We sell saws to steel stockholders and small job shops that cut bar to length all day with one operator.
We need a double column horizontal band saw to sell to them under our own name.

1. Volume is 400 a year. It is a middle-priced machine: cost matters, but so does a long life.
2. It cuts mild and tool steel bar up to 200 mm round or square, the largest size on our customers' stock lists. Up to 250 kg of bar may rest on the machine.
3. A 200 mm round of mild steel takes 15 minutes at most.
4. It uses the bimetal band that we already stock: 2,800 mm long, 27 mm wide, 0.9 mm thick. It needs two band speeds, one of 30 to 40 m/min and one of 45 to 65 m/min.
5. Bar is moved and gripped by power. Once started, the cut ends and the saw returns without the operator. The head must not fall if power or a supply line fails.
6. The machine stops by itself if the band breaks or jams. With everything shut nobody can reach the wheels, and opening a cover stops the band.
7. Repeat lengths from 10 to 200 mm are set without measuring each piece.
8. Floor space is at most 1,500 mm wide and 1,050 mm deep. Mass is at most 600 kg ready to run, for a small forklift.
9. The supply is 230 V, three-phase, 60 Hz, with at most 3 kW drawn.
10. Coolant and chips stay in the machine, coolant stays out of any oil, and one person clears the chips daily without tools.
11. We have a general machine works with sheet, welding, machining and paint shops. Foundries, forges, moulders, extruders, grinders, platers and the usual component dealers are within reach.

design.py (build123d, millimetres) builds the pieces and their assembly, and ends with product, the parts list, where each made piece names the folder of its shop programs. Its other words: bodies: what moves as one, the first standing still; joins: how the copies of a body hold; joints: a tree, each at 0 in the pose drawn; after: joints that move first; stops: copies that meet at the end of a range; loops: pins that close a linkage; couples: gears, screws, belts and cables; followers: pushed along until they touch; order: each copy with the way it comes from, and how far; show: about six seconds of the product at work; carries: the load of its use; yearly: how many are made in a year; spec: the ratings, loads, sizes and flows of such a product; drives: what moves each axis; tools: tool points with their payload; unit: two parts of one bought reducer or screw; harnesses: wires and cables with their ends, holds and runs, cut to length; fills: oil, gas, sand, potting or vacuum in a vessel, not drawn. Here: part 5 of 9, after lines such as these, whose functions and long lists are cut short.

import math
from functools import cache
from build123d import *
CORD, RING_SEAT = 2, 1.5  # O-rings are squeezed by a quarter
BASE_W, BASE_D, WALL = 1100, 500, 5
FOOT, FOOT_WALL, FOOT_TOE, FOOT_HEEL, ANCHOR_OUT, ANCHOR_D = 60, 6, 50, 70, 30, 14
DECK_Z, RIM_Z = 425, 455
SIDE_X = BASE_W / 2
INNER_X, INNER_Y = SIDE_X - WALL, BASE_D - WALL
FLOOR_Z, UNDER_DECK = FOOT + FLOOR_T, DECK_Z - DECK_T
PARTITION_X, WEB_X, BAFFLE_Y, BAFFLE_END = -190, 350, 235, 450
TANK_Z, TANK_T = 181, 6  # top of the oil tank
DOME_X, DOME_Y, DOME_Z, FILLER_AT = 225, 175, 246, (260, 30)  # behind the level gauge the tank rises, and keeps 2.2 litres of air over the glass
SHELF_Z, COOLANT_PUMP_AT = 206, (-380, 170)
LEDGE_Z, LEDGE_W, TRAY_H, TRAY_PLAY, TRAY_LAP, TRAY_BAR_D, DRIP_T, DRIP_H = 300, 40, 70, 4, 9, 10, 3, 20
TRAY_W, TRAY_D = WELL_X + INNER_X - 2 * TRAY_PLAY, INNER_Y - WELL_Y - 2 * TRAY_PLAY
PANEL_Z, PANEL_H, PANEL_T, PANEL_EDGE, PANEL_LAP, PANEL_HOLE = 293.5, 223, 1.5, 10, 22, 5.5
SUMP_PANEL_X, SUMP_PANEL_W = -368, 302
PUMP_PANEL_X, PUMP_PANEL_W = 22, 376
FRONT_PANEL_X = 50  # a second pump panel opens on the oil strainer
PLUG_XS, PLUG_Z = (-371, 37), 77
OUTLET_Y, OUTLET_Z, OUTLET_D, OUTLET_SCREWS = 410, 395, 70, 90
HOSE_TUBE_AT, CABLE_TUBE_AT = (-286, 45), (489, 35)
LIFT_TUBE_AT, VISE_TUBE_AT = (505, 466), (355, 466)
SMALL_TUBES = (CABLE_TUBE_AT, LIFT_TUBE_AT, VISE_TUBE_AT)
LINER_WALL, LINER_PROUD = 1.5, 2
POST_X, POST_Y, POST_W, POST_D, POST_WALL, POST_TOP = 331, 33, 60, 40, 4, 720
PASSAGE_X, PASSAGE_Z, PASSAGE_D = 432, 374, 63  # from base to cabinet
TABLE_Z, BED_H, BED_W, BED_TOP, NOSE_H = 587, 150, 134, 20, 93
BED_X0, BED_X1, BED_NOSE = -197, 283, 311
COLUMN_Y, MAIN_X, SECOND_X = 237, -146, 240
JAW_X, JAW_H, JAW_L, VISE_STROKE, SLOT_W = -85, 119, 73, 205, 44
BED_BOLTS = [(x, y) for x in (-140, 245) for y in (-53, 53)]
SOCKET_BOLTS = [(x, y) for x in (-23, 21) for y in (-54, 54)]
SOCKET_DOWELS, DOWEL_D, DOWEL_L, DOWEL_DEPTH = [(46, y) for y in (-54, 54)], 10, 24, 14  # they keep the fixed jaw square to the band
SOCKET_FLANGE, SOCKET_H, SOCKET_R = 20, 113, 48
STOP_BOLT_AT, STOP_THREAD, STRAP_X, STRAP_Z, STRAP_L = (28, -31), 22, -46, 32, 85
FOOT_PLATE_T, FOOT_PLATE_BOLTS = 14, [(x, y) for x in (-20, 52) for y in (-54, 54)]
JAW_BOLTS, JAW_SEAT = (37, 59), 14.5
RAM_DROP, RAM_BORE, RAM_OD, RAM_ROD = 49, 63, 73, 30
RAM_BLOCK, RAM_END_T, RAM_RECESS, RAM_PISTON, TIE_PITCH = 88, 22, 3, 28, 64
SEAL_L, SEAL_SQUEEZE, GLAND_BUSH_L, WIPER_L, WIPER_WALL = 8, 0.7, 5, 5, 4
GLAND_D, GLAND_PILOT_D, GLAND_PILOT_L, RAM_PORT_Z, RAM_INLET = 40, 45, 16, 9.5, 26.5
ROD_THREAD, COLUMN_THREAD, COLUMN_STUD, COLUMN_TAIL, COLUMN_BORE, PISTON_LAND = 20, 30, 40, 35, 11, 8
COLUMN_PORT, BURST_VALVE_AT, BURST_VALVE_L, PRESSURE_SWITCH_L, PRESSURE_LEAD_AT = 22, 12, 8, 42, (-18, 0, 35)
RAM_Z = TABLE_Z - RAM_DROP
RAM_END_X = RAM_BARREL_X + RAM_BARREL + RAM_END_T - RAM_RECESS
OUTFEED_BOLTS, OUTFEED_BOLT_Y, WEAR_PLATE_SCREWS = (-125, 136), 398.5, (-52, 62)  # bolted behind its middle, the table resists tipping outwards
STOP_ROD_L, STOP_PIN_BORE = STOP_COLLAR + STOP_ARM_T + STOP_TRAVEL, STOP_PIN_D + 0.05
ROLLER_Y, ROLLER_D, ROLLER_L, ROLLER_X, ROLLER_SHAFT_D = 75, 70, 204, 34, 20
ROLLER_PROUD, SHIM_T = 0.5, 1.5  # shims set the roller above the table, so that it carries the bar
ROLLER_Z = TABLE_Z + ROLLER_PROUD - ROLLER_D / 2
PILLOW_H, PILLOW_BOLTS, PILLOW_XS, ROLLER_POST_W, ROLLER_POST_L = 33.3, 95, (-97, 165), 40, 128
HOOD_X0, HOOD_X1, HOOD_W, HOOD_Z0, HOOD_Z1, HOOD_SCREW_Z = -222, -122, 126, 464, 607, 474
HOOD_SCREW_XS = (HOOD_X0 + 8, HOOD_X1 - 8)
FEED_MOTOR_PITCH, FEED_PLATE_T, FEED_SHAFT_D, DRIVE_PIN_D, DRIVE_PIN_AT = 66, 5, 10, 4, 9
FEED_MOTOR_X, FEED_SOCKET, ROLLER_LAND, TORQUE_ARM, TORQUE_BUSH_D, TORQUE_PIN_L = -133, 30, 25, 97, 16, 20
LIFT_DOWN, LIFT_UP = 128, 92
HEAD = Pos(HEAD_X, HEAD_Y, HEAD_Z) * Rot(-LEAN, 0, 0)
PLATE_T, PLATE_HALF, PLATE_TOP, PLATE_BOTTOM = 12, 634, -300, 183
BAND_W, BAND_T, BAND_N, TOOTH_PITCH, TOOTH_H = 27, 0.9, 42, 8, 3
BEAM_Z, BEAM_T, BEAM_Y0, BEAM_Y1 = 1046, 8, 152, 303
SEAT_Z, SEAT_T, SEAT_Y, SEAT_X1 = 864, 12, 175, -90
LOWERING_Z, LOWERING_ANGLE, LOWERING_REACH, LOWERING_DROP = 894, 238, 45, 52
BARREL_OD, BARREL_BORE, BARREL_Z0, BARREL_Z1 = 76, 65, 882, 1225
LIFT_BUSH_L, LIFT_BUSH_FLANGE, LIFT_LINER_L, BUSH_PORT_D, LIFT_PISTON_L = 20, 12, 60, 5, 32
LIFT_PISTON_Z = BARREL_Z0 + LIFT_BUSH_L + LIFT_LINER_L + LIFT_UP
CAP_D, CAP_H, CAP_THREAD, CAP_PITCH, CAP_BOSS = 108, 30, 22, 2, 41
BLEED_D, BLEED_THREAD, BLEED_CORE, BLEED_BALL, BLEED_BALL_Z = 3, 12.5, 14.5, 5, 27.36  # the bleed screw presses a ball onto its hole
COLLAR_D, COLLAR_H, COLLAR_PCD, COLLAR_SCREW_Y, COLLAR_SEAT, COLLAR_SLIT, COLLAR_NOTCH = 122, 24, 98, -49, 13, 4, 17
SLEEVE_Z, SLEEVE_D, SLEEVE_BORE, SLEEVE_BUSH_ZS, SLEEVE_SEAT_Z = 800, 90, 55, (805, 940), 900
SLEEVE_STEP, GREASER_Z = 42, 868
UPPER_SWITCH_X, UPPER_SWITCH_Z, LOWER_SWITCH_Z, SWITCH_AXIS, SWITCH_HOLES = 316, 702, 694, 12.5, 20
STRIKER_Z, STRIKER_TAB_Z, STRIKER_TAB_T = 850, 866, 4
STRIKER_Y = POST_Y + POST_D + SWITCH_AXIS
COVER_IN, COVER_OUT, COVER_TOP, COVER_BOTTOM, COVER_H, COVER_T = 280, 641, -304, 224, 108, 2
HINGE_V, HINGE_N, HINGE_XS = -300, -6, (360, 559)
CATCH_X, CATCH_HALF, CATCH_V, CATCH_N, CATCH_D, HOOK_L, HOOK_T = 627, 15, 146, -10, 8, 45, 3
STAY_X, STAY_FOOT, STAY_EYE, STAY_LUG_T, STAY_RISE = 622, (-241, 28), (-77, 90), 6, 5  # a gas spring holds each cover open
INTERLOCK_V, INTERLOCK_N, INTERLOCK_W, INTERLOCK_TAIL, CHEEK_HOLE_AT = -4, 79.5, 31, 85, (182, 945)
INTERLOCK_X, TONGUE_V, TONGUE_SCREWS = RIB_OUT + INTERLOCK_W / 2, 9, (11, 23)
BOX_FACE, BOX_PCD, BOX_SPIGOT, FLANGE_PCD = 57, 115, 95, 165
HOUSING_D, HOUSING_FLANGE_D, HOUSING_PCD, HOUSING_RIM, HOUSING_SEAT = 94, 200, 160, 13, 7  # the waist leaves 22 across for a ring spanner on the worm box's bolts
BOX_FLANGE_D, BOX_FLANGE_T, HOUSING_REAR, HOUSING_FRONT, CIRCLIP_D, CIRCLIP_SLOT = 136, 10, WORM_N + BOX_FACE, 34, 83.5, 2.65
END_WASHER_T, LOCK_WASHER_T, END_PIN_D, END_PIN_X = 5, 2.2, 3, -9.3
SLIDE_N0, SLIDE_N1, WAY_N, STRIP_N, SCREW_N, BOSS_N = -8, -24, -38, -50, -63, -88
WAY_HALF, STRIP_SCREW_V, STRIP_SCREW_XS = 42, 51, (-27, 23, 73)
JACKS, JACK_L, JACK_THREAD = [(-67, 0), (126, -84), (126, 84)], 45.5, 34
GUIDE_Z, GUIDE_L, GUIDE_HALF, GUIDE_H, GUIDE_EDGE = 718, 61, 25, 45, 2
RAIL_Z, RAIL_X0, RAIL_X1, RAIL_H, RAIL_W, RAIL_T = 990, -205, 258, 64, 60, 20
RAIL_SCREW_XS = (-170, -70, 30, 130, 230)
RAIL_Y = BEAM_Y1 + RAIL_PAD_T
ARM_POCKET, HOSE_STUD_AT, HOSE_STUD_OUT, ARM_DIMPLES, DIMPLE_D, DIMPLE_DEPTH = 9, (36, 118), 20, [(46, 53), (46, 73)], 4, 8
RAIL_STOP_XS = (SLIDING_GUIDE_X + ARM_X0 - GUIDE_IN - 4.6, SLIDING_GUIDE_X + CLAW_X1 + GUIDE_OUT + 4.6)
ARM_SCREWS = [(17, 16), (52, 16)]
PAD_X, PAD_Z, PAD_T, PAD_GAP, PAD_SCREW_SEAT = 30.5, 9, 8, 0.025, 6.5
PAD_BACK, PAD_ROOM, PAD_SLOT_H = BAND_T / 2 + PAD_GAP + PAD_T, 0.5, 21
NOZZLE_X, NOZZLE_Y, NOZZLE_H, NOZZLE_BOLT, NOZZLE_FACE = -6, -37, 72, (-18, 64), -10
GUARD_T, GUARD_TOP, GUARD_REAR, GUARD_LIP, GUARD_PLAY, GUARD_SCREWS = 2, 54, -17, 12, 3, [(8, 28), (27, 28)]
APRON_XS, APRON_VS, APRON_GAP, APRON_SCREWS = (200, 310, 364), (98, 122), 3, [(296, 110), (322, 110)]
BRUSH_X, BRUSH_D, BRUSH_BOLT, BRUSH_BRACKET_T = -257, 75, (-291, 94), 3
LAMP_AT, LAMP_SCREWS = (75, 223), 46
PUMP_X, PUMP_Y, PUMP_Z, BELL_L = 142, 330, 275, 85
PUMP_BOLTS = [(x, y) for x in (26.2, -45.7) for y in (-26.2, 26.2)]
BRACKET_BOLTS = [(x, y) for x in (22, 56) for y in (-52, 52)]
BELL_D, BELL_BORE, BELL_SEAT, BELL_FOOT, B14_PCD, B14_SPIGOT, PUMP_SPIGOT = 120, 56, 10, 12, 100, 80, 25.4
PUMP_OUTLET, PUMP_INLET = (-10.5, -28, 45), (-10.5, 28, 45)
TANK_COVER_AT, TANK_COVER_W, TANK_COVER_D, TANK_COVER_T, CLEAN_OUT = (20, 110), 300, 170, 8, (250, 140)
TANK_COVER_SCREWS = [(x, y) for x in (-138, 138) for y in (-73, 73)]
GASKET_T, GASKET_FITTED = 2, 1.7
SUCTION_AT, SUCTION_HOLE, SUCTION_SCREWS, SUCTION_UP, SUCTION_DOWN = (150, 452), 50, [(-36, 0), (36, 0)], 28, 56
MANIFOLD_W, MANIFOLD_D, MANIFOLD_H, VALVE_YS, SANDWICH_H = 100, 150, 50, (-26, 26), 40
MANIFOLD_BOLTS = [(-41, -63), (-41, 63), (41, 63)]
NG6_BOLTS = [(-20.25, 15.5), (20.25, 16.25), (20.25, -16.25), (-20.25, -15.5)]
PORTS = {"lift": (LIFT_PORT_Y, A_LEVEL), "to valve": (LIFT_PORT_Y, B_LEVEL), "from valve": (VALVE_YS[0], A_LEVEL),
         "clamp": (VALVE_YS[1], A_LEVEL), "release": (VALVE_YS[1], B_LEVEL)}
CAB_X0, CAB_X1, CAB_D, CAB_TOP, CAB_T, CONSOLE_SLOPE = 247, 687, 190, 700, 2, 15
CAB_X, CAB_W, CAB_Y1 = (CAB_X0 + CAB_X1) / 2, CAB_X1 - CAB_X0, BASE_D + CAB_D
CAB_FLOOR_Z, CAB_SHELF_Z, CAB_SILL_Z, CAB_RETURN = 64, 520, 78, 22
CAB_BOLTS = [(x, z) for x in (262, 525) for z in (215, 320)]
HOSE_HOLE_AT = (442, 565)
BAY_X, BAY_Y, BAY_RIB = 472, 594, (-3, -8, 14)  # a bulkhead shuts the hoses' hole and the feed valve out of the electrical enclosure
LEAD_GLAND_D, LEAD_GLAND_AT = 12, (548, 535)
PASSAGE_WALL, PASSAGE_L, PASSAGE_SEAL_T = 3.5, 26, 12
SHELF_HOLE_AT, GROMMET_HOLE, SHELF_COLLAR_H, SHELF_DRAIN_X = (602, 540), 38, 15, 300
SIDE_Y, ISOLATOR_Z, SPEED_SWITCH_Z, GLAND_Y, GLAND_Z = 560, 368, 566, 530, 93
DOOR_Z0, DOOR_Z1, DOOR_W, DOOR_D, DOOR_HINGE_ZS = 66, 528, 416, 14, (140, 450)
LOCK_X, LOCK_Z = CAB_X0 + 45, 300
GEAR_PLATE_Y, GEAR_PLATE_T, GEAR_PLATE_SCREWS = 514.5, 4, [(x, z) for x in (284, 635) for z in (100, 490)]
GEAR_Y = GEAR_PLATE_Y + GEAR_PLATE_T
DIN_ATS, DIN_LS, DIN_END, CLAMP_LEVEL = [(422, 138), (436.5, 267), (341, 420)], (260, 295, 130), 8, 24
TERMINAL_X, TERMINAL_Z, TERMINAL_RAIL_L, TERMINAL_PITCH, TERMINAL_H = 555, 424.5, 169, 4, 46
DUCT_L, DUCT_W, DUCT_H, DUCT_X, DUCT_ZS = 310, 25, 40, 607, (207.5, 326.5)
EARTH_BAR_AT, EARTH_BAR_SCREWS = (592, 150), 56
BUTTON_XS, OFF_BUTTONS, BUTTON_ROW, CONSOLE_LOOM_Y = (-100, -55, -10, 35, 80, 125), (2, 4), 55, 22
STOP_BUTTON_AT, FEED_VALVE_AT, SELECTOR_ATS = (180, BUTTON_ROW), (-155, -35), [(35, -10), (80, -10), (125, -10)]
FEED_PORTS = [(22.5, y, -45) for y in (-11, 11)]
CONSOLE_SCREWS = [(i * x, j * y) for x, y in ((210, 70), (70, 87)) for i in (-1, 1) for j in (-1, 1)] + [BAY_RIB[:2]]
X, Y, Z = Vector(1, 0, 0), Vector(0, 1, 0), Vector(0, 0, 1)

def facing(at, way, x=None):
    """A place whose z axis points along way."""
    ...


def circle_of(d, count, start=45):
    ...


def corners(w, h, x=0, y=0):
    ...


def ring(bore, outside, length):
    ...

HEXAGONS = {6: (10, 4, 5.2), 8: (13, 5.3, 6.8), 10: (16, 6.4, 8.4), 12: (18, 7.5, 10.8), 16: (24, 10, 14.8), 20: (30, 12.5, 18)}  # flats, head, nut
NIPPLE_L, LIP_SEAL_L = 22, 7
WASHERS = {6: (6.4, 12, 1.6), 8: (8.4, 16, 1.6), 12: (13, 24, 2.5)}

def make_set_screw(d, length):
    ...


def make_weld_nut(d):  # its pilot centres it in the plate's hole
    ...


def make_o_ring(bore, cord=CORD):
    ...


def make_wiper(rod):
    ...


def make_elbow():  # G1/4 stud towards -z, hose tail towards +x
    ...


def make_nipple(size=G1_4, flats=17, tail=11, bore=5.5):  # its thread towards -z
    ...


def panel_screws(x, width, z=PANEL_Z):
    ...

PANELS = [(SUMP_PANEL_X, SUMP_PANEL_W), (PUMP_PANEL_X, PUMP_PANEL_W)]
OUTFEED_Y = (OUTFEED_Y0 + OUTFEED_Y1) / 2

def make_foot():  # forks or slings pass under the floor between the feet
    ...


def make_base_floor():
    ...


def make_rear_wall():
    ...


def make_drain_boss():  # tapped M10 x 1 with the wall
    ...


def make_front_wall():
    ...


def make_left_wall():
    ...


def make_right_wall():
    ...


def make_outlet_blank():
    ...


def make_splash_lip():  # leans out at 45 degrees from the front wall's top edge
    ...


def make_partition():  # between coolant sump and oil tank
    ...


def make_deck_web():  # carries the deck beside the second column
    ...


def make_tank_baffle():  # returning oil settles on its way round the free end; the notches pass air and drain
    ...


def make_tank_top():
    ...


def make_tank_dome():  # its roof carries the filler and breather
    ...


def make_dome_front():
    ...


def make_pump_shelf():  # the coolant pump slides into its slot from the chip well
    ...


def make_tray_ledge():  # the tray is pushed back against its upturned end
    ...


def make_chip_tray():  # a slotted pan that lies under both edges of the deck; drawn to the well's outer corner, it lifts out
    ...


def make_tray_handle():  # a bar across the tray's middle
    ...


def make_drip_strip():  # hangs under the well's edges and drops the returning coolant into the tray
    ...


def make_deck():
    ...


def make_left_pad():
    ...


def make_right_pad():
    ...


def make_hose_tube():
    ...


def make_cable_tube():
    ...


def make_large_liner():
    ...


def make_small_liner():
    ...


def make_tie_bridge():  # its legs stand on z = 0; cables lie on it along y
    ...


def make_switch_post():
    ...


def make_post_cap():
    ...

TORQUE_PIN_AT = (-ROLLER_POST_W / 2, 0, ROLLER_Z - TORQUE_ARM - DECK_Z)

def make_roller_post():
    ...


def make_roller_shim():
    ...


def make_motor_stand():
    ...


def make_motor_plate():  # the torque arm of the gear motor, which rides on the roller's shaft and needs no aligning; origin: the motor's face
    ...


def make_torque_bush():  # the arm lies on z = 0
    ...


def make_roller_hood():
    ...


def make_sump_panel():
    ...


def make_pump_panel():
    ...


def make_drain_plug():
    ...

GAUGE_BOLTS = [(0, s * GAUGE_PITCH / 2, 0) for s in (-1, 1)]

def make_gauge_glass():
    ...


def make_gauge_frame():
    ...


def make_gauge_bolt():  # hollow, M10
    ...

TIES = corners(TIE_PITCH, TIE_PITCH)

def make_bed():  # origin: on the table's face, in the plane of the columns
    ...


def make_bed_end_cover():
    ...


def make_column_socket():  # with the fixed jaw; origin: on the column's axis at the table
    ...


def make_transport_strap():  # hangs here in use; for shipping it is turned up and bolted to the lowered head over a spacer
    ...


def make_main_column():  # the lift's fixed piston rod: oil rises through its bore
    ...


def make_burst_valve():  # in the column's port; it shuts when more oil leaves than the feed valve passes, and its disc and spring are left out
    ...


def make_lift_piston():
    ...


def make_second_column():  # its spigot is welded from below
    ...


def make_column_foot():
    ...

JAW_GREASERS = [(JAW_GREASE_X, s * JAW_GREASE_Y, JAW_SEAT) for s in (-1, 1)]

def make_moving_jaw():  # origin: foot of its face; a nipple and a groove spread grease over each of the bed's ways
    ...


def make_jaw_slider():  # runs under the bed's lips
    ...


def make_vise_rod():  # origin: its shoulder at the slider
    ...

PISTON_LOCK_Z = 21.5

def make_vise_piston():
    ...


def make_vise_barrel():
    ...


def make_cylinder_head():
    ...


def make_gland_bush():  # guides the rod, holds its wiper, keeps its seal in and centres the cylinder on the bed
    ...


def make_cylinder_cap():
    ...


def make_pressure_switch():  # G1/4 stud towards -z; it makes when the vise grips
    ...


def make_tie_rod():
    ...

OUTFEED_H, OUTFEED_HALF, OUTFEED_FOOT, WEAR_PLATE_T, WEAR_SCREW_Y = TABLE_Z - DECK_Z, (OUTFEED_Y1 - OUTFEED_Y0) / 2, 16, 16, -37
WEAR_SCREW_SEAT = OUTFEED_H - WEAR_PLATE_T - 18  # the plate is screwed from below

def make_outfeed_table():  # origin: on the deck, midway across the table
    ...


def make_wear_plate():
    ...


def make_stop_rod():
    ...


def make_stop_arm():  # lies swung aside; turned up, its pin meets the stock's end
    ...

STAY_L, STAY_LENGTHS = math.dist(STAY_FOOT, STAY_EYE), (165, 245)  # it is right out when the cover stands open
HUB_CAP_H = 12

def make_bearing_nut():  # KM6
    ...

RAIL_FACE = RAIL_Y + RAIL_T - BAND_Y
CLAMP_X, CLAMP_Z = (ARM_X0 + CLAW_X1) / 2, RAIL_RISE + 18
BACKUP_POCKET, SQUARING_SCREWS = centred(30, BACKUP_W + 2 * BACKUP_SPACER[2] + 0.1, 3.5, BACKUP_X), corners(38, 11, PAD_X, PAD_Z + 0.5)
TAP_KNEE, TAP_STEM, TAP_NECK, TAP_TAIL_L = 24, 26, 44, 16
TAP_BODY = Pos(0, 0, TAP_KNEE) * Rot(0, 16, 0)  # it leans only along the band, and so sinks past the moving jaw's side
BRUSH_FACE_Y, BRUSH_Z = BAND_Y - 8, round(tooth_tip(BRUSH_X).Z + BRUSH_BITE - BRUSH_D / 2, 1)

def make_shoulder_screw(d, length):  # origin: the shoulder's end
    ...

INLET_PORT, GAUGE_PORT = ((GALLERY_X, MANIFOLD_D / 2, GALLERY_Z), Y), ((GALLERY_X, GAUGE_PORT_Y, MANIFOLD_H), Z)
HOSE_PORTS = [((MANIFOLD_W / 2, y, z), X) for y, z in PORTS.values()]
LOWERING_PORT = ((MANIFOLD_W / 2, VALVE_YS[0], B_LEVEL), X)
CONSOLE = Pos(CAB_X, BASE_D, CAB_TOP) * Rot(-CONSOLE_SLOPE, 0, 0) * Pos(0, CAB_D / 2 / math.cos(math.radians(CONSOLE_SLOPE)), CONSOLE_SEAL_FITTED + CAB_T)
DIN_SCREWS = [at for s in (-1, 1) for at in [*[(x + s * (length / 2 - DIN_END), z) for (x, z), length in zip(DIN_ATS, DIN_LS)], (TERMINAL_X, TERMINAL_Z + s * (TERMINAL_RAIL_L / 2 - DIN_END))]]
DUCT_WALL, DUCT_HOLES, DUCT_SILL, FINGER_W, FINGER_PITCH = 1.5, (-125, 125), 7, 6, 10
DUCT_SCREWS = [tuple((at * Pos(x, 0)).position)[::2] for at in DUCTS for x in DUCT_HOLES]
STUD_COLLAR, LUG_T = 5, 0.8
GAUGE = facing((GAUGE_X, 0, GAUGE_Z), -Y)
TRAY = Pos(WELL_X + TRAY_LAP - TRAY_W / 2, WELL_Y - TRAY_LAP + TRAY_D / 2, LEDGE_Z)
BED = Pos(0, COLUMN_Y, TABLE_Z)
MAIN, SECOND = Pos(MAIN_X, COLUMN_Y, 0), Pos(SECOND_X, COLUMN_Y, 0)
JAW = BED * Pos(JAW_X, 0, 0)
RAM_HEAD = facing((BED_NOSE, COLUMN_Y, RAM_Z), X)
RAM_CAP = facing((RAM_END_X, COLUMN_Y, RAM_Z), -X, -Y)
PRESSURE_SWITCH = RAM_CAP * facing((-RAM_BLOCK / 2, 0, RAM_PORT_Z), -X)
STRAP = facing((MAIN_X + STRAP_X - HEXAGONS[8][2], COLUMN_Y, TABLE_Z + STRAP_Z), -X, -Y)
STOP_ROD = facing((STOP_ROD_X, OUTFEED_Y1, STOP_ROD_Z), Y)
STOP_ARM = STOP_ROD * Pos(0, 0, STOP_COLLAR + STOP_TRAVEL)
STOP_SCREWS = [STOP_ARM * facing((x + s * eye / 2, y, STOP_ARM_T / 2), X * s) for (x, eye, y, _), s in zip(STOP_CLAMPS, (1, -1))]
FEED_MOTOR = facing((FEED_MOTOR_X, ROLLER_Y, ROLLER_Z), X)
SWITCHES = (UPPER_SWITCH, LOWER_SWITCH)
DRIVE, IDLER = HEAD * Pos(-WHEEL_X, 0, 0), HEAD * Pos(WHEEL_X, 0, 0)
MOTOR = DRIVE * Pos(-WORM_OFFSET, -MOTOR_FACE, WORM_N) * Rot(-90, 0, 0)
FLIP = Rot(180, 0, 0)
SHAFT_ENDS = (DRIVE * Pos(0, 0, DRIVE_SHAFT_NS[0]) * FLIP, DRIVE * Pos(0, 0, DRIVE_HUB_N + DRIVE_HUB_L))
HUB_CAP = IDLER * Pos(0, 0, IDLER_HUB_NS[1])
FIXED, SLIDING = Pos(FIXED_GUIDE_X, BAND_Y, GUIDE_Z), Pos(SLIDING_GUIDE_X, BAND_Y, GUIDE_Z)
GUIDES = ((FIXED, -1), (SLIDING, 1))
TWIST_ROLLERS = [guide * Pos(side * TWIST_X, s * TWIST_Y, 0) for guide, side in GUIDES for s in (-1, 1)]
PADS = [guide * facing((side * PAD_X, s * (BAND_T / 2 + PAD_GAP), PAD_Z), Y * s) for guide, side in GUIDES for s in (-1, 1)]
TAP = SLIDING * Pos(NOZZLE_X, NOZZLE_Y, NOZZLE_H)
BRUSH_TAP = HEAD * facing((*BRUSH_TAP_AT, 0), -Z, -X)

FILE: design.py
TAP_LEVERS = (TAP * TAP_BODY * facing((0, 0, TAP_STEM), -X, -Y), BRUSH_TAP * Pos(0, 0, 10) * Rot(0, 0, 180))
BRUSH = facing((BRUSH_X, BRUSH_FACE_Y, BRUSH_Z), Y)
COVER_HINGES = [HEAD * Pos(s * x, HINGE_V, HINGE_N) for s in (-1, 1) for x in HINGE_XS]
HOOK_SEATS = [HEAD * facing((s * COVER_OUT, CATCH_V, CATCH_N + HOOK_L), X * s) for s in (-1, 1)]
HOOKS = [HEAD * Pos(s * (COVER_OUT + WASHERS[6][2] + HOOK_T / 2), CATCH_V, CATCH_N + HOOK_L) for s in (-1, 1)]
COVERS = {"drive": -1, "idler": 1}
STAY_LUGS = [HEAD * facing((s * STAY_X, *at), X * s, Y * (s * turn)) for at, turn in ((STAY_FOOT, 1), (STAY_EYE, -1)) for s in COVERS.values()]
STAY_TUBES = [HEAD * facing((s * STAY_X, *STAY_FOOT), X * s, Vector(0, *STAY_EYE) - Vector(0, *STAY_FOOT)) for s in COVERS.values()]
STAY_RODS = [at * Pos(STAY_L, 0, 0) * Rot(0, 0, 180) for at in STAY_TUBES]
INTERLOCKS = [HEAD * Pos(s * INTERLOCK_X, INTERLOCK_V, INTERLOCK_N) for s in COVERS.values()]
TONGUES = [HEAD * Pos(s * INTERLOCK_X, TONGUE_V, COVER_H - COVER_T) for s in COVERS.values()]
LIFT_CAP = MAIN * Pos(0, 0, BARREL_Z1 - CAP_THREAD)
BLEED = LIFT_CAP * Pos(0, 0, BLEED_BALL_Z)
BARREL = MAIN * Pos(0, 0, BARREL_Z0) * Rot(0, 0, LOWERING_ANGLE)
LAMP = Pos(*LAMP_AT, BEAM_Z)
PUMP_MOTOR = facing((PUMP_X, PUMP_Y, PUMP_Z), X, Z)
BELL = facing((PUMP_X, PUMP_Y, PUMP_Z), X, -Z)
PUMP = BELL * Pos(0, 0, BELL_L)
MANIFOLD = Pos(*TANK_COVER_AT, TANK_Z + GASKET_FITTED + TANK_COVER_T)
SUCTION = Pos(*SUCTION_AT, TANK_Z + GASKET_FITTED)
SUBPLATES = [MANIFOLD * Pos(0, y, MANIFOLD_H) for y in VALVE_YS]
VALVES = [at * Pos(0, 0, SANDWICH_H) for at in SUBPLATES]
ELBOWS = [*[facing((x, COLUMN_Y, RAM_Z - RAM_BLOCK / 2), -Z, way) for x, way in ((BED_NOSE + RAM_PORT_Z, Y), (RAM_END_X - RAM_PORT_Z, X * 0.6 + Y))], MANIFOLD * facing(*INLET_PORT)]
SUCTION_NIPPLE = PUMP * facing(PUMP_INLET, Y)
SUCTION_TAILS = (SUCTION * Pos(0, 0, SUCTION_UP), facing((SUCTION_NIPPLE * Pos(0, 0, NIPPLE_L)).position, Y))
DOOR_HINGES = [facing((CAB_X + DOOR_W / 2 + 6.2, CAB_Y1 + DOOR_D, z), Z) for z in DOOR_HINGE_ZS]
LOCK = facing((LOCK_X, CAB_Y1 + DOOR_D, LOCK_Z), Y)
DIN_RAILS = [facing((x, GEAR_Y, z), Y) for x, z in DIN_ATS]
TERMINAL_RAIL = facing((TERMINAL_X, GEAR_Y, TERMINAL_Z), Y, Z)
DEVICE_SIZES = {"Main breaker": (54, 90, 75), "Motor protector": (45, 90, 85), "Control breaker": (36, 90, 75), "Contactor": (45, 58, 78), "Relay": (27, 68, 66),
                "Run capacitor": (18, 90, 65), "Overload relay": (45, 68, 80), "Slim relay": (16, 80, 62), "Safety relay": (22.5, 99, 114), "Power supply": (40, 125, 113)}
CLAMP_ROWS = {"Contactor": (5, 8.5), "Relay": (5, 5), "Run capacitor": (2, 8), "Overload relay": (4, 10), "Slim relay": (3, 5), "Safety relay": (6, 3.6), "Power supply": (3, 8)}  # count, pitch
RAIL_ROWS = (["Main breaker", *["Motor protector"] * 3, "Control breaker", "Run capacitor"], ["Overload relay", *["Contactor"] * 4, *["Relay"] * 2],
             [*["Slim relay"] * 3, "Safety relay", "Power supply"])  # from the isolator's side
DEVICES = {kind: [rail * Pos(length / 2 - 6 - sum(DEVICE_SIZES[other][0] + 0.5 for other in row[:k]) - size[0] / 2, 0)
                  for rail, length, row in zip(DIN_RAILS, DIN_LS, RAIL_ROWS) for k, name in enumerate(row) if name == kind] for kind, size in DEVICE_SIZES.items()}
# The terminals from the lowest up, by what they serve. Those of one net are bridged, and the rail joins the earth terminals.
TERMINALS = {"earth": "PE", "drive": "STOP_A STOP_B", "idler": "SAFE_A SAFE_B", "lamp": "FUSED COM", "monitor": "COM CUT TURNING", "top": "RUN TOP", "bottom": "TOP THROUGH",
             "raise": "RAISE COM", "lower": "LOWER COM", "clamp": "CLAMP COM", "release": "RELEASE COM",
             "base": "PE", "feed": "U5 V5 W5 PE", "coolant": "U4 V4 W4 PE", "oil": "U3 V3 W3 PE", "saw": "U1 V1 W1 U2 V2 W2 PE"}
TERMINAL_ROW = [(load, net) for load, nets in TERMINALS.items() for net in nets.split()]
EARTH_BAR = facing((EARTH_BAR_AT[0], GEAR_Y, EARTH_BAR_AT[1]), Y)
TERMINAL_GROUPS = (["earth", *COVERS], ["lamp", "monitor", "top", "bottom"], ["raise", "lower", "clamp", "release"], ["feed", "coolant"], ["oil", "saw"])


def terminal_points(loads):
    return [Vector(TERMINAL_X, GEAR_Y, TERMINAL_Z + (k - (len(TERMINAL_ROW) - 1) / 2) * TERMINAL_PITCH) for k, (load, _) in enumerate(TERMINAL_ROW) if load in loads]


def mean(points):
    return sum(points, Vector()) / len(points)


BREAKER_POINTS, RELAY_POINTS, SUPPLY_POINTS = ([at.position for kind in dict.fromkeys(row) for at in DEVICES[kind]] for row in RAIL_ROWS)
ISOLATOR_TAIL_Z = ISOLATOR_Z + 55
RISER_POINTS = [*[mean(terminal_points(loads)) for loads in TERMINAL_GROUPS], *[(CAB_X, GEAR_Y, z + s * DUCT_W / 4) for z in DUCT_ZS for s in (-1, 1)], (CAB_X1, GEAR_Y, ISOLATOR_TAIL_Z)]
EARTH_STUDS = {"Cabinet shell-1": facing((CAB_X1 - CAB_T, 625, 140), -X, -Z), "Cabinet door-1": facing((620, CAB_Y1 + DOOR_D - PANEL_T, 150), -Y, -Z),
               "Console-1": CONSOLE * facing((185, -50, -CAB_T), -Z, Y), "Deck-1": facing((385, 420, UNDER_DECK), -Z, -Y),
               "Beam rear-1": facing((10, BEAM_Y0 + BEAM_T, 1015), Y)}  # each wire leaves along its stud's x
PASSAGE = facing((PASSAGE_X, INNER_Y, PASSAGE_Z), Y)
PASSAGE_SEAL = PASSAGE * Pos(0, 0, (PASSAGE_L - PASSAGE_SEAL_T) / 2)
LEAD_GLAND = facing((BAY_X - CAB_T, *LEAD_GLAND_AT), -X)
GROMMETS = (facing((HOSE_HOLE_AT[0], BASE_D, HOSE_HOLE_AT[1]), Y), Pos(*SHELF_HOLE_AT, CAB_SHELF_Z))
ISOLATOR, SPEED_SWITCH = facing((CAB_X1, SIDE_Y, ISOLATOR_Z), X), facing((CAB_X1, SIDE_Y, SPEED_SWITCH_Z), X)
GLAND = facing((CAB_X1, GLAND_Y, GLAND_Z), X)
BUTTONS = [CONSOLE * Pos(x, BUTTON_ROW) for x in BUTTON_XS]
SELECTORS = [CONSOLE * Pos(*at) for at in SELECTOR_ATS]
STOP_BUTTON, FEED_VALVE = CONSOLE * Pos(*STOP_BUTTON_AT), CONSOLE * Pos(*FEED_VALVE_AT)
NIPPLES = {
    "column": MAIN * facing((0, 0, TABLE_Z - COLUMN_TAIL), -Z),
    **{port: MANIFOLD * facing(*at) for port, at in zip(PORTS, HOSE_PORTS)},
    **{port: FEED_VALVE * facing(at, X, Z) for port, at in zip(("valve in", "valve out"), FEED_PORTS)},
    "pump": PUMP * facing(PUMP_OUTLET, -Y),
}
LOWERING_ELBOW, LOWERING_NIPPLE = BARREL * facing((BARREL_OD / 2, 0, LOWERING_Z - BARREL_Z0), X, -Z), MANIFOLD * facing(*LOWERING_PORT)
COOLANT_PUMP = Pos(*COOLANT_PUMP_AT, SHELF_Z)
GREASERS = (SECOND * facing((0, -SLEEVE_D / 2, GREASER_Z), -Y), HUB_CAP * Pos(0, 0, HUB_CAP_H), *[JAW * Pos(at) for at in JAW_GREASERS])
BRIDGES = {  # what each is welded to, and where
    "power corner": ("Deck-1", facing((-165, 85, UNDER_DECK), -Z)),
    "power left": ("Deck-1", facing((-100, 150, UNDER_DECK), -Z, Y)),
    "power middle": ("Deck-1", facing((197, 151, UNDER_DECK), -Z, Y)),
    "power right": ("Deck-1", facing((415, 300, UNDER_DECK), -Z)),
    "valves": ("Deck-1", facing((190, 90, UNDER_DECK), -Z, Y)),
    "valves right": ("Deck-1", facing((445, 220, UNDER_DECK), -Z)),
    "control": ("Deck-1", facing((475, 220, UNDER_DECK), -Z)),
    "saw": ("Rear wall-1", facing((-224, WALL, 362), Y, (1, 0, 1))),
    "conduits": ("Right wall-1", facing((INNER_X, 62, 320), -X)),
    "vise": ("Front wall-1", facing((VISE_TUBE_AT[0], INNER_Y, 370), -Y)),
    "lift": ("Front wall-1", facing((LIFT_TUBE_AT[0], INNER_Y, 360), -Y)),
    "sump": ("Left wall-1", facing((-INNER_X, 36, 300), X)),
    "head loop": ("Rear wall-1", facing((360, WALL, 350), Y)),
    "beam": ("Beam rear-1", facing((-140, BEAM_Y0 + BEAM_T, 988), Y, Z)),
    "drive corner": ("Beam rear-1", facing((-196, BEAM_Y0 + BEAM_T, 1005), Y, (-1, 0, 1))),
    "drive switch": ("Beam rear-1", facing((-115, BEAM_Y0 + BEAM_T, 1012), Y, Z)),
    "head": ("Beam rear-1", facing((120, BEAM_Y0 + BEAM_T, 995), Y, (1, 0, 1))),
    "idler switch": ("Beam rear-1", facing((210, BEAM_Y0 + BEAM_T, 975), Y, (1, 0, 1))),
    "lamp": ("Sleeve seat-1", facing((SECOND_X - 28, SEAT_Y + 6, SLEEVE_SEAT_Z), -Z, Y)),
    "slide": ("Keeper strip-2", IDLER * facing((-2, STRIP_SCREW_V - 3, STRIP_N), -Z, (-0.4, 1, 0))),
    "bonds": ("Cabinet floor-1", facing((598, 590, CAB_FLOOR_Z + CAB_T), Z)),
    "pressure switch": ("Cabinet shelf-1", facing((495, 548, CAB_SHELF_Z + CAB_T), Z, -Y)),
    "oil motor": ("Deck-1", facing((105, 185, UNDER_DECK), -Z, (1, 1.3, 0))),
    "outfeed": ("Deck-1", facing((165, 332, DECK_Z), Z, (0.6, -1, 0))),
    "deck": ("Deck-1", facing((255, 445, DECK_Z), Z, (0.5, -1, 0))),
    **{f"console {k}": ("Console-1", CONSOLE * facing((BUTTON_XS[k] + 22, CONSOLE_LOOM_Y, -CAB_T), -Z, Y)) for k in (5, 3, 1)},
}

# What each set of screws, nuts and washers is for: its piece, the body that it moves with, and its seats.
FASTENINGS = {
    "panels": ("Pan screw M5x8", "frame", [facing((u, -PANEL_T, z), -Y) for x, width in PANELS for u, z in panel_screws(x, width)]),
    "front panel": ("Pan screw M5x8", "frame", [facing((u, BASE_D + PANEL_T, z), Y) for u, z in panel_screws(FRONT_PANEL_X, PUMP_PANEL_W)]),
    "outlet": ("Pan screw M5x8", "frame", [facing((-SIDE_X - PANEL_T, OUTLET_Y + s * OUTLET_SCREWS / 2, OUTLET_Z), -X) for s in (-1, 1)]),
    **{f"hood {side}": (piece, "frame", [facing((x, ROLLER_Y + s * (HOOD_W / 2 + 3), HOOD_SCREW_Z), Y * s) for x in HOOD_SCREW_XS])
       for side, piece, s in (("rear", "Pan screw M6x12", -1), ("front", "Bolt M6x12", 1))},
    "gear plate": ("Pan screw M6x10", "frame", [facing((x, GEAR_Y, z), Y) for x, z in GEAR_PLATE_SCREWS]),
    **{f"{side} hook": ("Pan screw M6x16", f"{side} cover", [at * Pos(0, 0, WASHERS[6][2] + HOOK_T)]) for side, at in zip(COVERS, HOOK_SEATS)},
    **{f"{side} hook washer": ("Washer M6", f"{side} cover", [at]) for side, at in zip(COVERS, HOOK_SEATS)},
    **{f"{side} hook nut": ("Lock nut M6", f"{side} cover", [at * Pos(0, 0, -COVER_T) * FLIP]) for side, at in zip(COVERS, HOOK_SEATS)},
    "apron": ("Pan screw M6x12", "idler cover", [HEAD * Pos(*at, COVER_H + GUARD_T) for at in APRON_SCREWS]),
    "apron nuts": ("Lock nut M6", "idler cover", [HEAD * Pos(*at, COVER_H - COVER_T) * FLIP for at in APRON_SCREWS]),
    "rails": ("Pan screw M4x6", "frame", [facing((x, GEAR_Y + 1, z), Y) for x, z in DIN_SCREWS]),
    "ducts": ("Pan screw M4x6", "frame", [facing((x, GEAR_Y + DUCT_WALL, z), Y) for x, z in DUCT_SCREWS]),
    "earth bar": ("Pan screw M4x8", "frame", [EARTH_BAR * Pos(s * EARTH_BAR_SCREWS / 2, 0, 4) for s in (-1, 1)]),
    **{f"earth {plate}": ("Earth nut M6", {"Cabinet door-1": "cabinet door", "Beam rear-1": "head"}.get(plate, "frame"), [at * Pos(0, 0, STUD_COLLAR + LUG_T) * Rot(0, 0, 30)])
       for plate, at in EARTH_STUDS.items()},
    "switches": ("Pan screw M4x30", "frame", [at * Pos(s * SWITCH_HOLES / 2, 0, 26) for at in SWITCHES for s in (-1, 1)]),
    **{f"{side} switch": ("Pan screw M4x40", "head", [at * facing((s * INTERLOCK_W / 2, 0, k * SWITCH_HOLES / 2), X * s) for k in (-1, 1)]) for (side, s), at in zip(COVERS.items(), INTERLOCKS)},
    **{f"{side} tongue": ("Pan screw M4x6", f"{side} cover", [at * Pos(0, v, COVER_T) for v in TONGUE_SCREWS]) for side, at in zip(COVERS, TONGUES)},
    **{f"{side} squaring": ("Set screw M4x12", body, [guide * facing((s * x, k * (PAD_BACK + 12), z), Y * k) for k in (-1, 1) for x, z in SQUARING_SCREWS])
       for side, body, (guide, s) in zip(("fixed", "sliding"), ("head", "sliding guide"), GUIDES)},
    "fixed guard": ("Pan screw M5x10", "head", [FIXED * facing((-x, GUIDE_HALF + GUARD_T, z), Y) for x, z in GUARD_SCREWS]),
    "sliding guard": ("Pan screw M5x10", "sliding guide", [SLIDING * facing((x, GUIDE_HALF + GUARD_T, z), Y) for x, z in GUARD_SCREWS]),
    "console": ("Pan screw M5x10", "frame", [CONSOLE * Pos(x, y) for x, y in CONSOLE_SCREWS]),
    "lamp": ("Pan screw M5x25", "head", [LAMP * Pos(x, y, 16) for x, y in corners(LAMP_SCREWS, LAMP_SCREWS)]),
    "feed motor": ("Cap screw M5x14", "frame", [FEED_MOTOR * Pos(x, y, -8) * FLIP for x, y in corners(FEED_MOTOR_PITCH, FEED_MOTOR_PITCH)]),
    "valves": ("Cap screw M5x95", "frame", [at * Pos(x, y, 46) for at in VALVES for x, y in NG6_BOLTS]),
    "wear plate": ("Cap screw M6x25", "frame", [Pos(x, OUTFEED_Y + WEAR_SCREW_Y, DECK_Z + WEAR_SCREW_SEAT) * FLIP for x in WEAR_PLATE_SCREWS]),
    "suction lid": ("Cap screw M6x16", "frame", [SUCTION * Pos(x, y, TANK_T) for x, y in SUCTION_SCREWS]),
    "tank cover": ("Cap screw M6x16", "frame", [MANIFOLD * Pos(x, y) for x, y in TANK_COVER_SCREWS]),
    "coolant pump": ("Cap screw M6x16", "frame", [COOLANT_PUMP * Pos(x, y, 8) for x, y in circle_of(115, 4)]),
    "fixed pads": ("Guide screw M6x16", "head", [at * Pos(0, 0, GUIDE_HALF - PAD_SCREW_SEAT - BAND_T / 2 - PAD_GAP) for at in PADS[:2]]),
    "sliding pads": ("Guide screw M6x16", "sliding guide", [at * Pos(0, 0, GUIDE_HALF - PAD_SCREW_SEAT - BAND_T / 2 - PAD_GAP) for at in PADS[2:]]),
    "inner rail stop": ("Cap screw M6x16", "head", [facing((RAIL_STOP_XS[0], RAIL_Y + RAIL_T, RAIL_Z), Y)]),
    "outer rail stop": ("Cap screw M6x16", "head", [facing((RAIL_STOP_XS[1], RAIL_Y + RAIL_T, RAIL_Z), Y)]),
    "pump motor": ("Cap screw M6x20", "frame", [BELL * Pos(x, y, BELL_SEAT) for x, y in circle_of(B14_PCD, 4)]),
    "gear pump": ("Cap screw M6x25", "frame", [PUMP * Pos(x, y, 14) for x, y in PUMP_BOLTS]),
    "nozzle": ("Cap screw M6x70", "sliding guide", [SLIDING * facing((GUIDE_L, *NOZZLE_BOLT), X)]),
    "column foot": ("Cap screw M8x20", "frame", [SECOND * Pos(x, y, TABLE_Z + FOOT_PLATE_T - 8) for x, y in FOOT_PLATE_BOLTS]),

    "pump bracket": ("Cap screw M6x20", "frame", [Pos(PUMP_X + x, PUMP_Y + y, TANK_Z + BELL_FOOT) for x, y in BRACKET_BOLTS]),
    "guide rail": ("Cap screw M8x25", "head", [facing((x, RAIL_Y + RAIL_T - 8.5, RAIL_Z), Y) for x in RAIL_SCREW_XS]),
    "fixed head": ("Cap screw M8x20", "head", [FIXED * Pos(-x, y, GUIDE_H + 12) for x, y in ARM_SCREWS]),
    "sliding head": ("Cap screw M8x20", "sliding guide", [SLIDING * Pos(x, y, GUIDE_H + 12) for x, y in ARM_SCREWS]),
    "bleed": ("Cap screw M8x16", "head", [BLEED * Pos(0, 0, BLEED_BALL / 2 + 16)]),
    "brush bracket": ("Bolt M8x25", "head", [HEAD * Pos(*BRUSH_BOLT, PLATE_T + BRUSH_BRACKET_T + WASHERS[8][2])]),
    "brush bracket washer": ("Washer M8", "head", [HEAD * Pos(*BRUSH_BOLT, PLATE_T + BRUSH_BRACKET_T)]),
    "brush bracket nut": ("Nut M8", "head", [HEAD * Pos(*BRUSH_BOLT) * FLIP]),
    "brush washer": ("Washer M8", "head", [BRUSH * FLIP * Pos(0, 0, BRUSH_BRACKET_T)]),
    "brush nut": ("Nut M8", "head", [BRUSH * FLIP * Pos(0, 0, BRUSH_BRACKET_T + WASHERS[8][2])]),
    "manifold": ("Cap screw M8x50", "frame", [MANIFOLD * Pos(x, y, MANIFOLD_H - 8.5) for x, y in MANIFOLD_BOLTS]),
    "collar": ("Cap screw M8x35", "head", [MAIN * Pos(x, y, BEAM_Z + COLLAR_H) for x, y in circle_of(COLLAR_PCD, 3, 90)]),
    "collar clamp": ("Painted screw M8x35", "head", [MAIN * facing((-COLLAR_SEAT, COLLAR_SCREW_Y, BEAM_Z + COLLAR_H / 2), -X)]),
    "bearing housing": ("Painted screw M8x20", "head", [DRIVE * Pos(x, y, -HOUSING_SEAT) * FLIP for x, y in circle_of(HOUSING_PCD, 4)]),
    "saw motor": ("Painted bolt M10x25", "head", [MOTOR * Rot(0, 0, a) * Pos(FLANGE_PCD / 2, 0, -13) * FLIP for a in range(45, 360, 90)]),
    "outfeed": ("Cap screw M10x30", "frame", [Pos(x, OUTFEED_BOLT_Y, DECK_Z + OUTFEED_FOOT) for x in OUTFEED_BOLTS]),
    "pillow blocks": ("Cap screw M10x30", "frame", [Pos(x, ROLLER_Y + s * PILLOW_BOLTS / 2, ROLLER_Z - PILLOW_H + 14) for x in PILLOW_XS for s in (-1, 1)]),
    "socket": ("Cap screw M8x35", "frame", [MAIN * Pos(x, y, TABLE_Z + SOCKET_FLANGE + WASHERS[8][2]) for x, y in SOCKET_BOLTS]),
    "socket washers": ("Washer M8", "frame", [MAIN * Pos(x, y, TABLE_Z + SOCKET_FLANGE) for x, y in SOCKET_BOLTS]),
    "jaw": ("Cap screw M10x30", "jaw", [JAW * Pos(x, 0, JAW_SEAT) for x in JAW_BOLTS]),
    "hose stud nut": ("Guide nut M6", "sliding guide", [SLIDING * facing((HOSE_STUD_AT[0], ARM_POCKET - GUIDE_HALF, HOSE_STUD_AT[1]), -Y)]),
    "hose stud": ("Guide bolt M6x30", "sliding guide", [SLIDING * facing((HOSE_STUD_AT[0], ARM_POCKET - GUIDE_HALF - HOSE_STUD_OUT, HOSE_STUD_AT[1]), -Y)]),
    "striker": ("Bolt M6x30", "head", [Pos(POST_X, STRIKER_Y, STRIKER_Z + 4) * FLIP]),
    "striker nut": ("Nut M6", "head", [Pos(POST_X, STRIKER_Y, STRIKER_TAB_Z) * FLIP]),
    "cabinet": ("Bolt M8x16", "frame", [facing((x, BASE_D + CAB_T, z), Y) for x, z in CAB_BOLTS]),
    "worm box": ("Bolt M8x20", "head", [DRIVE * Pos(0, 0, HOUSING_REAR + BOX_FLANGE_T) * Rot(0, 0, a) * Pos(0, BOX_PCD / 2) for a in range(45, 360, 90)]),
    "strips": ("Bolt M8x25", "head", [IDLER * Pos(x, s * STRIP_SCREW_V, STRIP_N) * FLIP for s in (-1, 1) for x in STRIP_SCREW_XS]),
    "stop rod": ("Bolt M8x20", "frame", [STOP_ROD * Pos(0, 0, STOP_ROD_L + 3)]),
    "stop pin": ("Cap screw M8x25", "length stop", STOP_SCREWS[1:]),
    "shaft rear": ("Bolt M10x25", "drive wheel", [SHAFT_ENDS[0] * Pos(0, 0, END_WASHER_T + LOCK_WASHER_T)]),
    "shaft front": ("Bolt M10x25", "drive wheel", [SHAFT_ENDS[1] * Pos(0, 0, END_WASHER_T + LOCK_WASHER_T)]),
    "idler shaft": ("Bolt M10x30", "slider", [IDLER * Pos(0, 0, BOSS_N) * FLIP]),
    "strap": ("Bolt M8x25", "frame", [STRAP * Pos(0, 0, 5)]),
    "strap nut": ("Nut M8", "frame", [STRAP * FLIP]),
    "stop bolt": ("Bolt M8x50", "frame", [MAIN * Pos(*STOP_BOLT_AT, SEAT_Z - LIFT_DOWN - HEXAGONS[8][1])]),
    "stop nut": ("Nut M8", "frame", [MAIN * Pos(*STOP_BOLT_AT, TABLE_Z + SOCKET_H)]),
    "fixed arm": ("Bolt M10x50", "head", [FIXED * facing((-CLAMP_X, RAIL_FACE + 50, CLAMP_Z), Y)]),
    "bed left": ("Bolt M12x45", "frame", [Pos(x, COLUMN_Y + y, UNDER_DECK) * FLIP for x, y in BED_BOLTS[:2]]),
    "bed right": ("Bolt M12x45", "frame", [Pos(x, COLUMN_Y + y, UNDER_DECK) * FLIP for x, y in BED_BOLTS[2:]]),
    "jacks": ("Bolt M12x60", "head", [IDLER * Pos(x, v, -JACK_L - 2.5) * FLIP for x, v in JACKS]),
    "jack washers": ("Washer M12", "head", [IDLER * Pos(x, v, -JACK_L) * FLIP for x, v in JACKS]),
    "catch locks": ("Cap screw M6x8", "head", [HEAD * Pos(s * CATCH_X, CATCH_V, CATCH_N - 12) * FLIP for s in (-1, 1)]),
    "tie rods": ("Nut M10", "frame", [RAM_CAP * Pos(x, y) * FLIP for x, y in TIES]),
    "fixed rollers": ("Nut M10", "head", [at * Pos(0, 0, 38) for at in TWIST_ROLLERS[:2]]),
    "sliding rollers": ("Nut M10", "sliding guide", [at * Pos(0, 0, 38) for at in TWIST_ROLLERS[2:]]),
}


def seats(piece):
    return [at for name, _, places in FASTENINGS.values() if name == piece for at in places]


if __name__ == "__main__":
    assembly = Compound(children=[
        Pos(0, 0, FOOT) * make_base_floor(),  # Base floor-1
        *[Pos(s * (SIDE_X - FOOT / 2), y, 0) * Rot(0, 0, turn) * make_foot() for y, turn in ((0, 0), (BASE_D, 180)) for s in (-1, 1)],  # Foot
        Pos(0, 0, 0) * make_rear_wall(),  # Rear wall-1
        Pos(0, INNER_Y, 0) * make_front_wall(),  # Front wall-1
        Pos(-SIDE_X, 0, 0) * make_left_wall(),  # Left wall-1
        Pos(INNER_X, 0, 0) * make_right_wall(),  # Right wall-1
        Pos(0, BASE_D, DECK_Z) * Rot(45, 0, 0) * make_splash_lip(),  # Splash lip-1
        Pos(PARTITION_X, 0, 0) * make_partition(),  # Partition-1
        Pos(WEB_X, 0, 0) * make_deck_web(),  # Deck web-1
        Pos(0, BAFFLE_Y, 0) * make_tank_baffle(),  # Tank baffle-1
        Pos(0, 0, TANK_Z - TANK_T) * make_tank_top(),  # Tank top-1
        Pos(0, 0, 0) * make_tank_dome(),  # Tank dome-1
        Pos(0, DOME_Y, 0) * make_dome_front(),  # Dome front-1
        Pos(0, 0, SHELF_Z - TANK_T) * make_pump_shelf(),  # Pump shelf-1
        *[Pos(x, 0, LEDGE_Z) * make_tray_ledge() for x in (-INNER_X, PARTITION_X - LEDGE_W)],  # Tray ledge
        TRAY * make_chip_tray(),  # Chip tray-1
        TRAY * facing((0, PANEL_T - TRAY_D / 2, TRAY_H - TRAY_BAR_D), Y) * make_tray_handle(),  # Tray handle-1
        Pos(0, 0, UNDER_DECK) * make_drip_strip(),  # Drip strip-1
        Pos(0, 0, UNDER_DECK) * make_deck(),  # Deck-1
        Pos(0, COLUMN_Y, DECK_Z) * make_left_pad(),  # Left pad-1
        Pos(0, COLUMN_Y, DECK_Z) * make_right_pad(),  # Right pad-1
        Pos(*HOSE_TUBE_AT, DECK_Z) * make_hose_tube(),  # Large deck tube-1
        *[Pos(*at, DECK_Z) * make_cable_tube() for at in SMALL_TUBES],  # Small deck tube
        Pos(*HOSE_TUBE_AT, UNDER_DECK - LINER_PROUD) * make_large_liner(),  # Large cable bush-1
        *[Pos(*at, UNDER_DECK - LINER_PROUD) * make_small_liner() for at in SMALL_TUBES],  # Small cable bush
        *[at * make_tie_bridge() for _, at in BRIDGES.values()],  # Tie bridge
        Pos(POST_X, POST_Y, DECK_Z) * make_switch_post(),  # Switch post-1
        Pos(POST_X, POST_Y, POST_TOP) * make_post_cap(),  # Post cap-1
        *[Pos(x, ROLLER_Y, DECK_Z) * make_roller_post() for x in PILLOW_XS],  # Roller post
        Pos(0, ROLLER_Y, DECK_Z) * make_motor_stand(),  # Motor stand-1
        Pos(FEED_MOTOR_X, ROLLER_Y, ROLLER_Z) * make_motor_plate(),  # Motor plate-1
        facing((FEED_MOTOR_X, ROLLER_Y, ROLLER_Z - TORQUE_ARM), X) * make_torque_bush(),  # Torque bush-1
        Pos(PILLOW_XS[0], ROLLER_Y, DECK_Z) * facing(TORQUE_PIN_AT, -X) * make_shoulder_screw(8, TORQUE_PIN_L),  # Torque pin-1
        *[Pos(x, ROLLER_Y, ROLLER_Z - PILLOW_H - SHIM_T) * make_roller_shim() for x in PILLOW_XS],  # Roller shim
        Pos(0, ROLLER_Y, HOOD_Z0) * make_roller_hood(),  # Roller hood-1
        facing((SUMP_PANEL_X, 0, PANEL_Z), -Y) * make_sump_panel(),  # Sump panel-1
        facing((PUMP_PANEL_X, 0, PANEL_Z), -Y) * make_pump_panel(),  # Pump panel-1
        facing((FRONT_PANEL_X, BASE_D, PANEL_Z), Y, -X) * make_pump_panel(),  # Pump panel-2
        facing((-SIDE_X, OUTLET_Y, OUTLET_Z), -X) * make_outlet_blank(),  # Outlet blank-1
        *[facing((x, ROLLER_Y + s * (HOOD_W / 2 - 3), HOOD_SCREW_Z), Y * -s) * make_weld_nut(6) for s in (-1, 1) for x in HOOD_SCREW_XS],  # Weld nut M6
        *[facing((x, INNER_Y, z), -Y) * make_weld_nut(8) for x, z in CAB_BOLTS],  # Weld nut M8
        *[GAUGE * Pos(x, y, -WALL) * FLIP * make_weld_nut(10) for x, y, _ in GAUGE_BOLTS],  # Weld nut M10
        *[facing((x, WALL, PLUG_Z), Y) * make_drain_boss() for x in PLUG_XS],  # Drain boss
        *[facing((x, 0, PLUG_Z), -Y) * make_drain_plug() for x in PLUG_XS],  # Drain plug
        GAUGE * make_gauge_frame(),  # Level gauge-1
        GAUGE * make_gauge_glass(),  # Level gauge glass-1
        *[GAUGE * Pos(x, y, 17) * make_gauge_bolt() for x, y, _ in GAUGE_BOLTS],  # Level gauge bolt

        BED * make_bed(),  # Bed-1
        BED * Pos(BED_X1, 0, 0) * make_bed_end_cover(),  # Bed end cover-1
        MAIN * Pos(0, 0, TABLE_Z) * make_column_socket(),  # Column socket-1
        *[MAIN * Pos(x, y, TABLE_Z - DOWEL_L / 2) * ring(0, DOWEL_D, DOWEL_L) for x, y in SOCKET_DOWELS],  # Jaw dowel
        STRAP * make_transport_strap(),  # Transport strap-1
        MAIN * Pos(0, 0, TABLE_Z) * make_main_column(),  # Main column-1
        MAIN * Pos(0, 0, TABLE_Z - COLUMN_TAIL + BURST_VALVE_AT) * make_burst_valve(),  # Hose burst valve-1
        MAIN * Pos(0, 0, LIFT_PISTON_Z) * make_lift_piston(),  # Lift piston-1
        MAIN * Pos(0, 0, LIFT_PISTON_Z + PISTON_LAND) * ring(BARREL_BORE - 10, BARREL_BORE + 2 * SEAL_SQUEEZE, SEAL_L),  # Lift seal-1
        MAIN * Pos(0, 0, LIFT_PISTON_Z + RING_SEAT / 2) * make_o_ring(COLUMN_THREAD + 1),  # Lift piston O-ring-1
        MAIN * Pos(0, 0, LIFT_PISTON_Z + LIFT_PISTON_L) * make_bearing_nut(),  # Piston nut-1
        SECOND * Pos(0, 0, TABLE_Z) * make_second_column(),  # Second column-1
        SECOND * Pos(0, 0, TABLE_Z) * make_column_foot(),  # Column foot-1
        JAW * make_moving_jaw(),  # Moving jaw-1
        JAW * make_jaw_slider(),  # Jaw slider-1
        JAW * facing((JAW_L, 0, -RAM_DROP), X) * make_vise_rod(),  # Vise rod-1
        RAM_HEAD * Pos(0, 0, RAM_END_T) * make_vise_piston(),  # Vise piston-1
        RAM_HEAD * Pos(0, 0, RAM_END_T + PISTON_LAND) * ring(RAM_BORE - 10, RAM_BORE + 2 * SEAL_SQUEEZE, SEAL_L),  # Vise piston seal-1
        RAM_HEAD * Pos(0, 0, RAM_END_T + RING_SEAT / 2) * make_o_ring(ROD_THREAD + 1),  # Vise piston O-ring-1
        RAM_HEAD * facing((0, ROD_THREAD / 2 + 16, RAM_END_T + PISTON_LOCK_Z), Y) * make_set_screw(6, 16),  # Set screw M6x16-1
        RAM_HEAD * Pos(0, 0, 0.1 - GLAND_PILOT_L) * make_wiper(RAM_ROD),  # Rod wiper-1
        *[at * Pos(0, 0, RAM_END_T - RAM_RECESS + RING_SEAT / 2) * make_o_ring(RAM_OD - 2 * CORD) for at in (RAM_HEAD, RAM_CAP)],  # Barrel O-ring
        RAM_HEAD * Pos(0, 0, GLAND_BUSH_L) * ring(RAM_ROD - 2 * SEAL_SQUEEZE, 40, SEAL_L),  # Vise rod seal-1
        RAM_HEAD * make_gland_bush(),  # Gland bush-1
        RAM_HEAD * make_cylinder_head(),  # Cylinder head-1
        RAM_HEAD * Pos(0, 0, RAM_END_T - RAM_RECESS) * make_vise_barrel(),  # Vise barrel-1
        RAM_CAP * make_cylinder_cap(),  # Cylinder cap-1
        PRESSURE_SWITCH * make_pressure_switch(),  # Pressure switch-1
        *[RAM_HEAD * Pos(x, y, 290) * make_tie_rod() for x, y in TIES],  # Tie rod
        *[at * make_elbow() for at in ELBOWS],  # Oil elbow
        *[at * make_nipple() for at in NIPPLES.values()],  # Oil nipple
        Pos(0, OUTFEED_Y, DECK_Z) * make_outfeed_table(),  # Outfeed table-1
        Pos(0, OUTFEED_Y, TABLE_Z) * make_wear_plate(),  # Wear plate-1
        STOP_ROD * make_stop_rod(),  # Stop rod-1
        STOP_ARM * make_stop_arm(),  # Stop arm-1
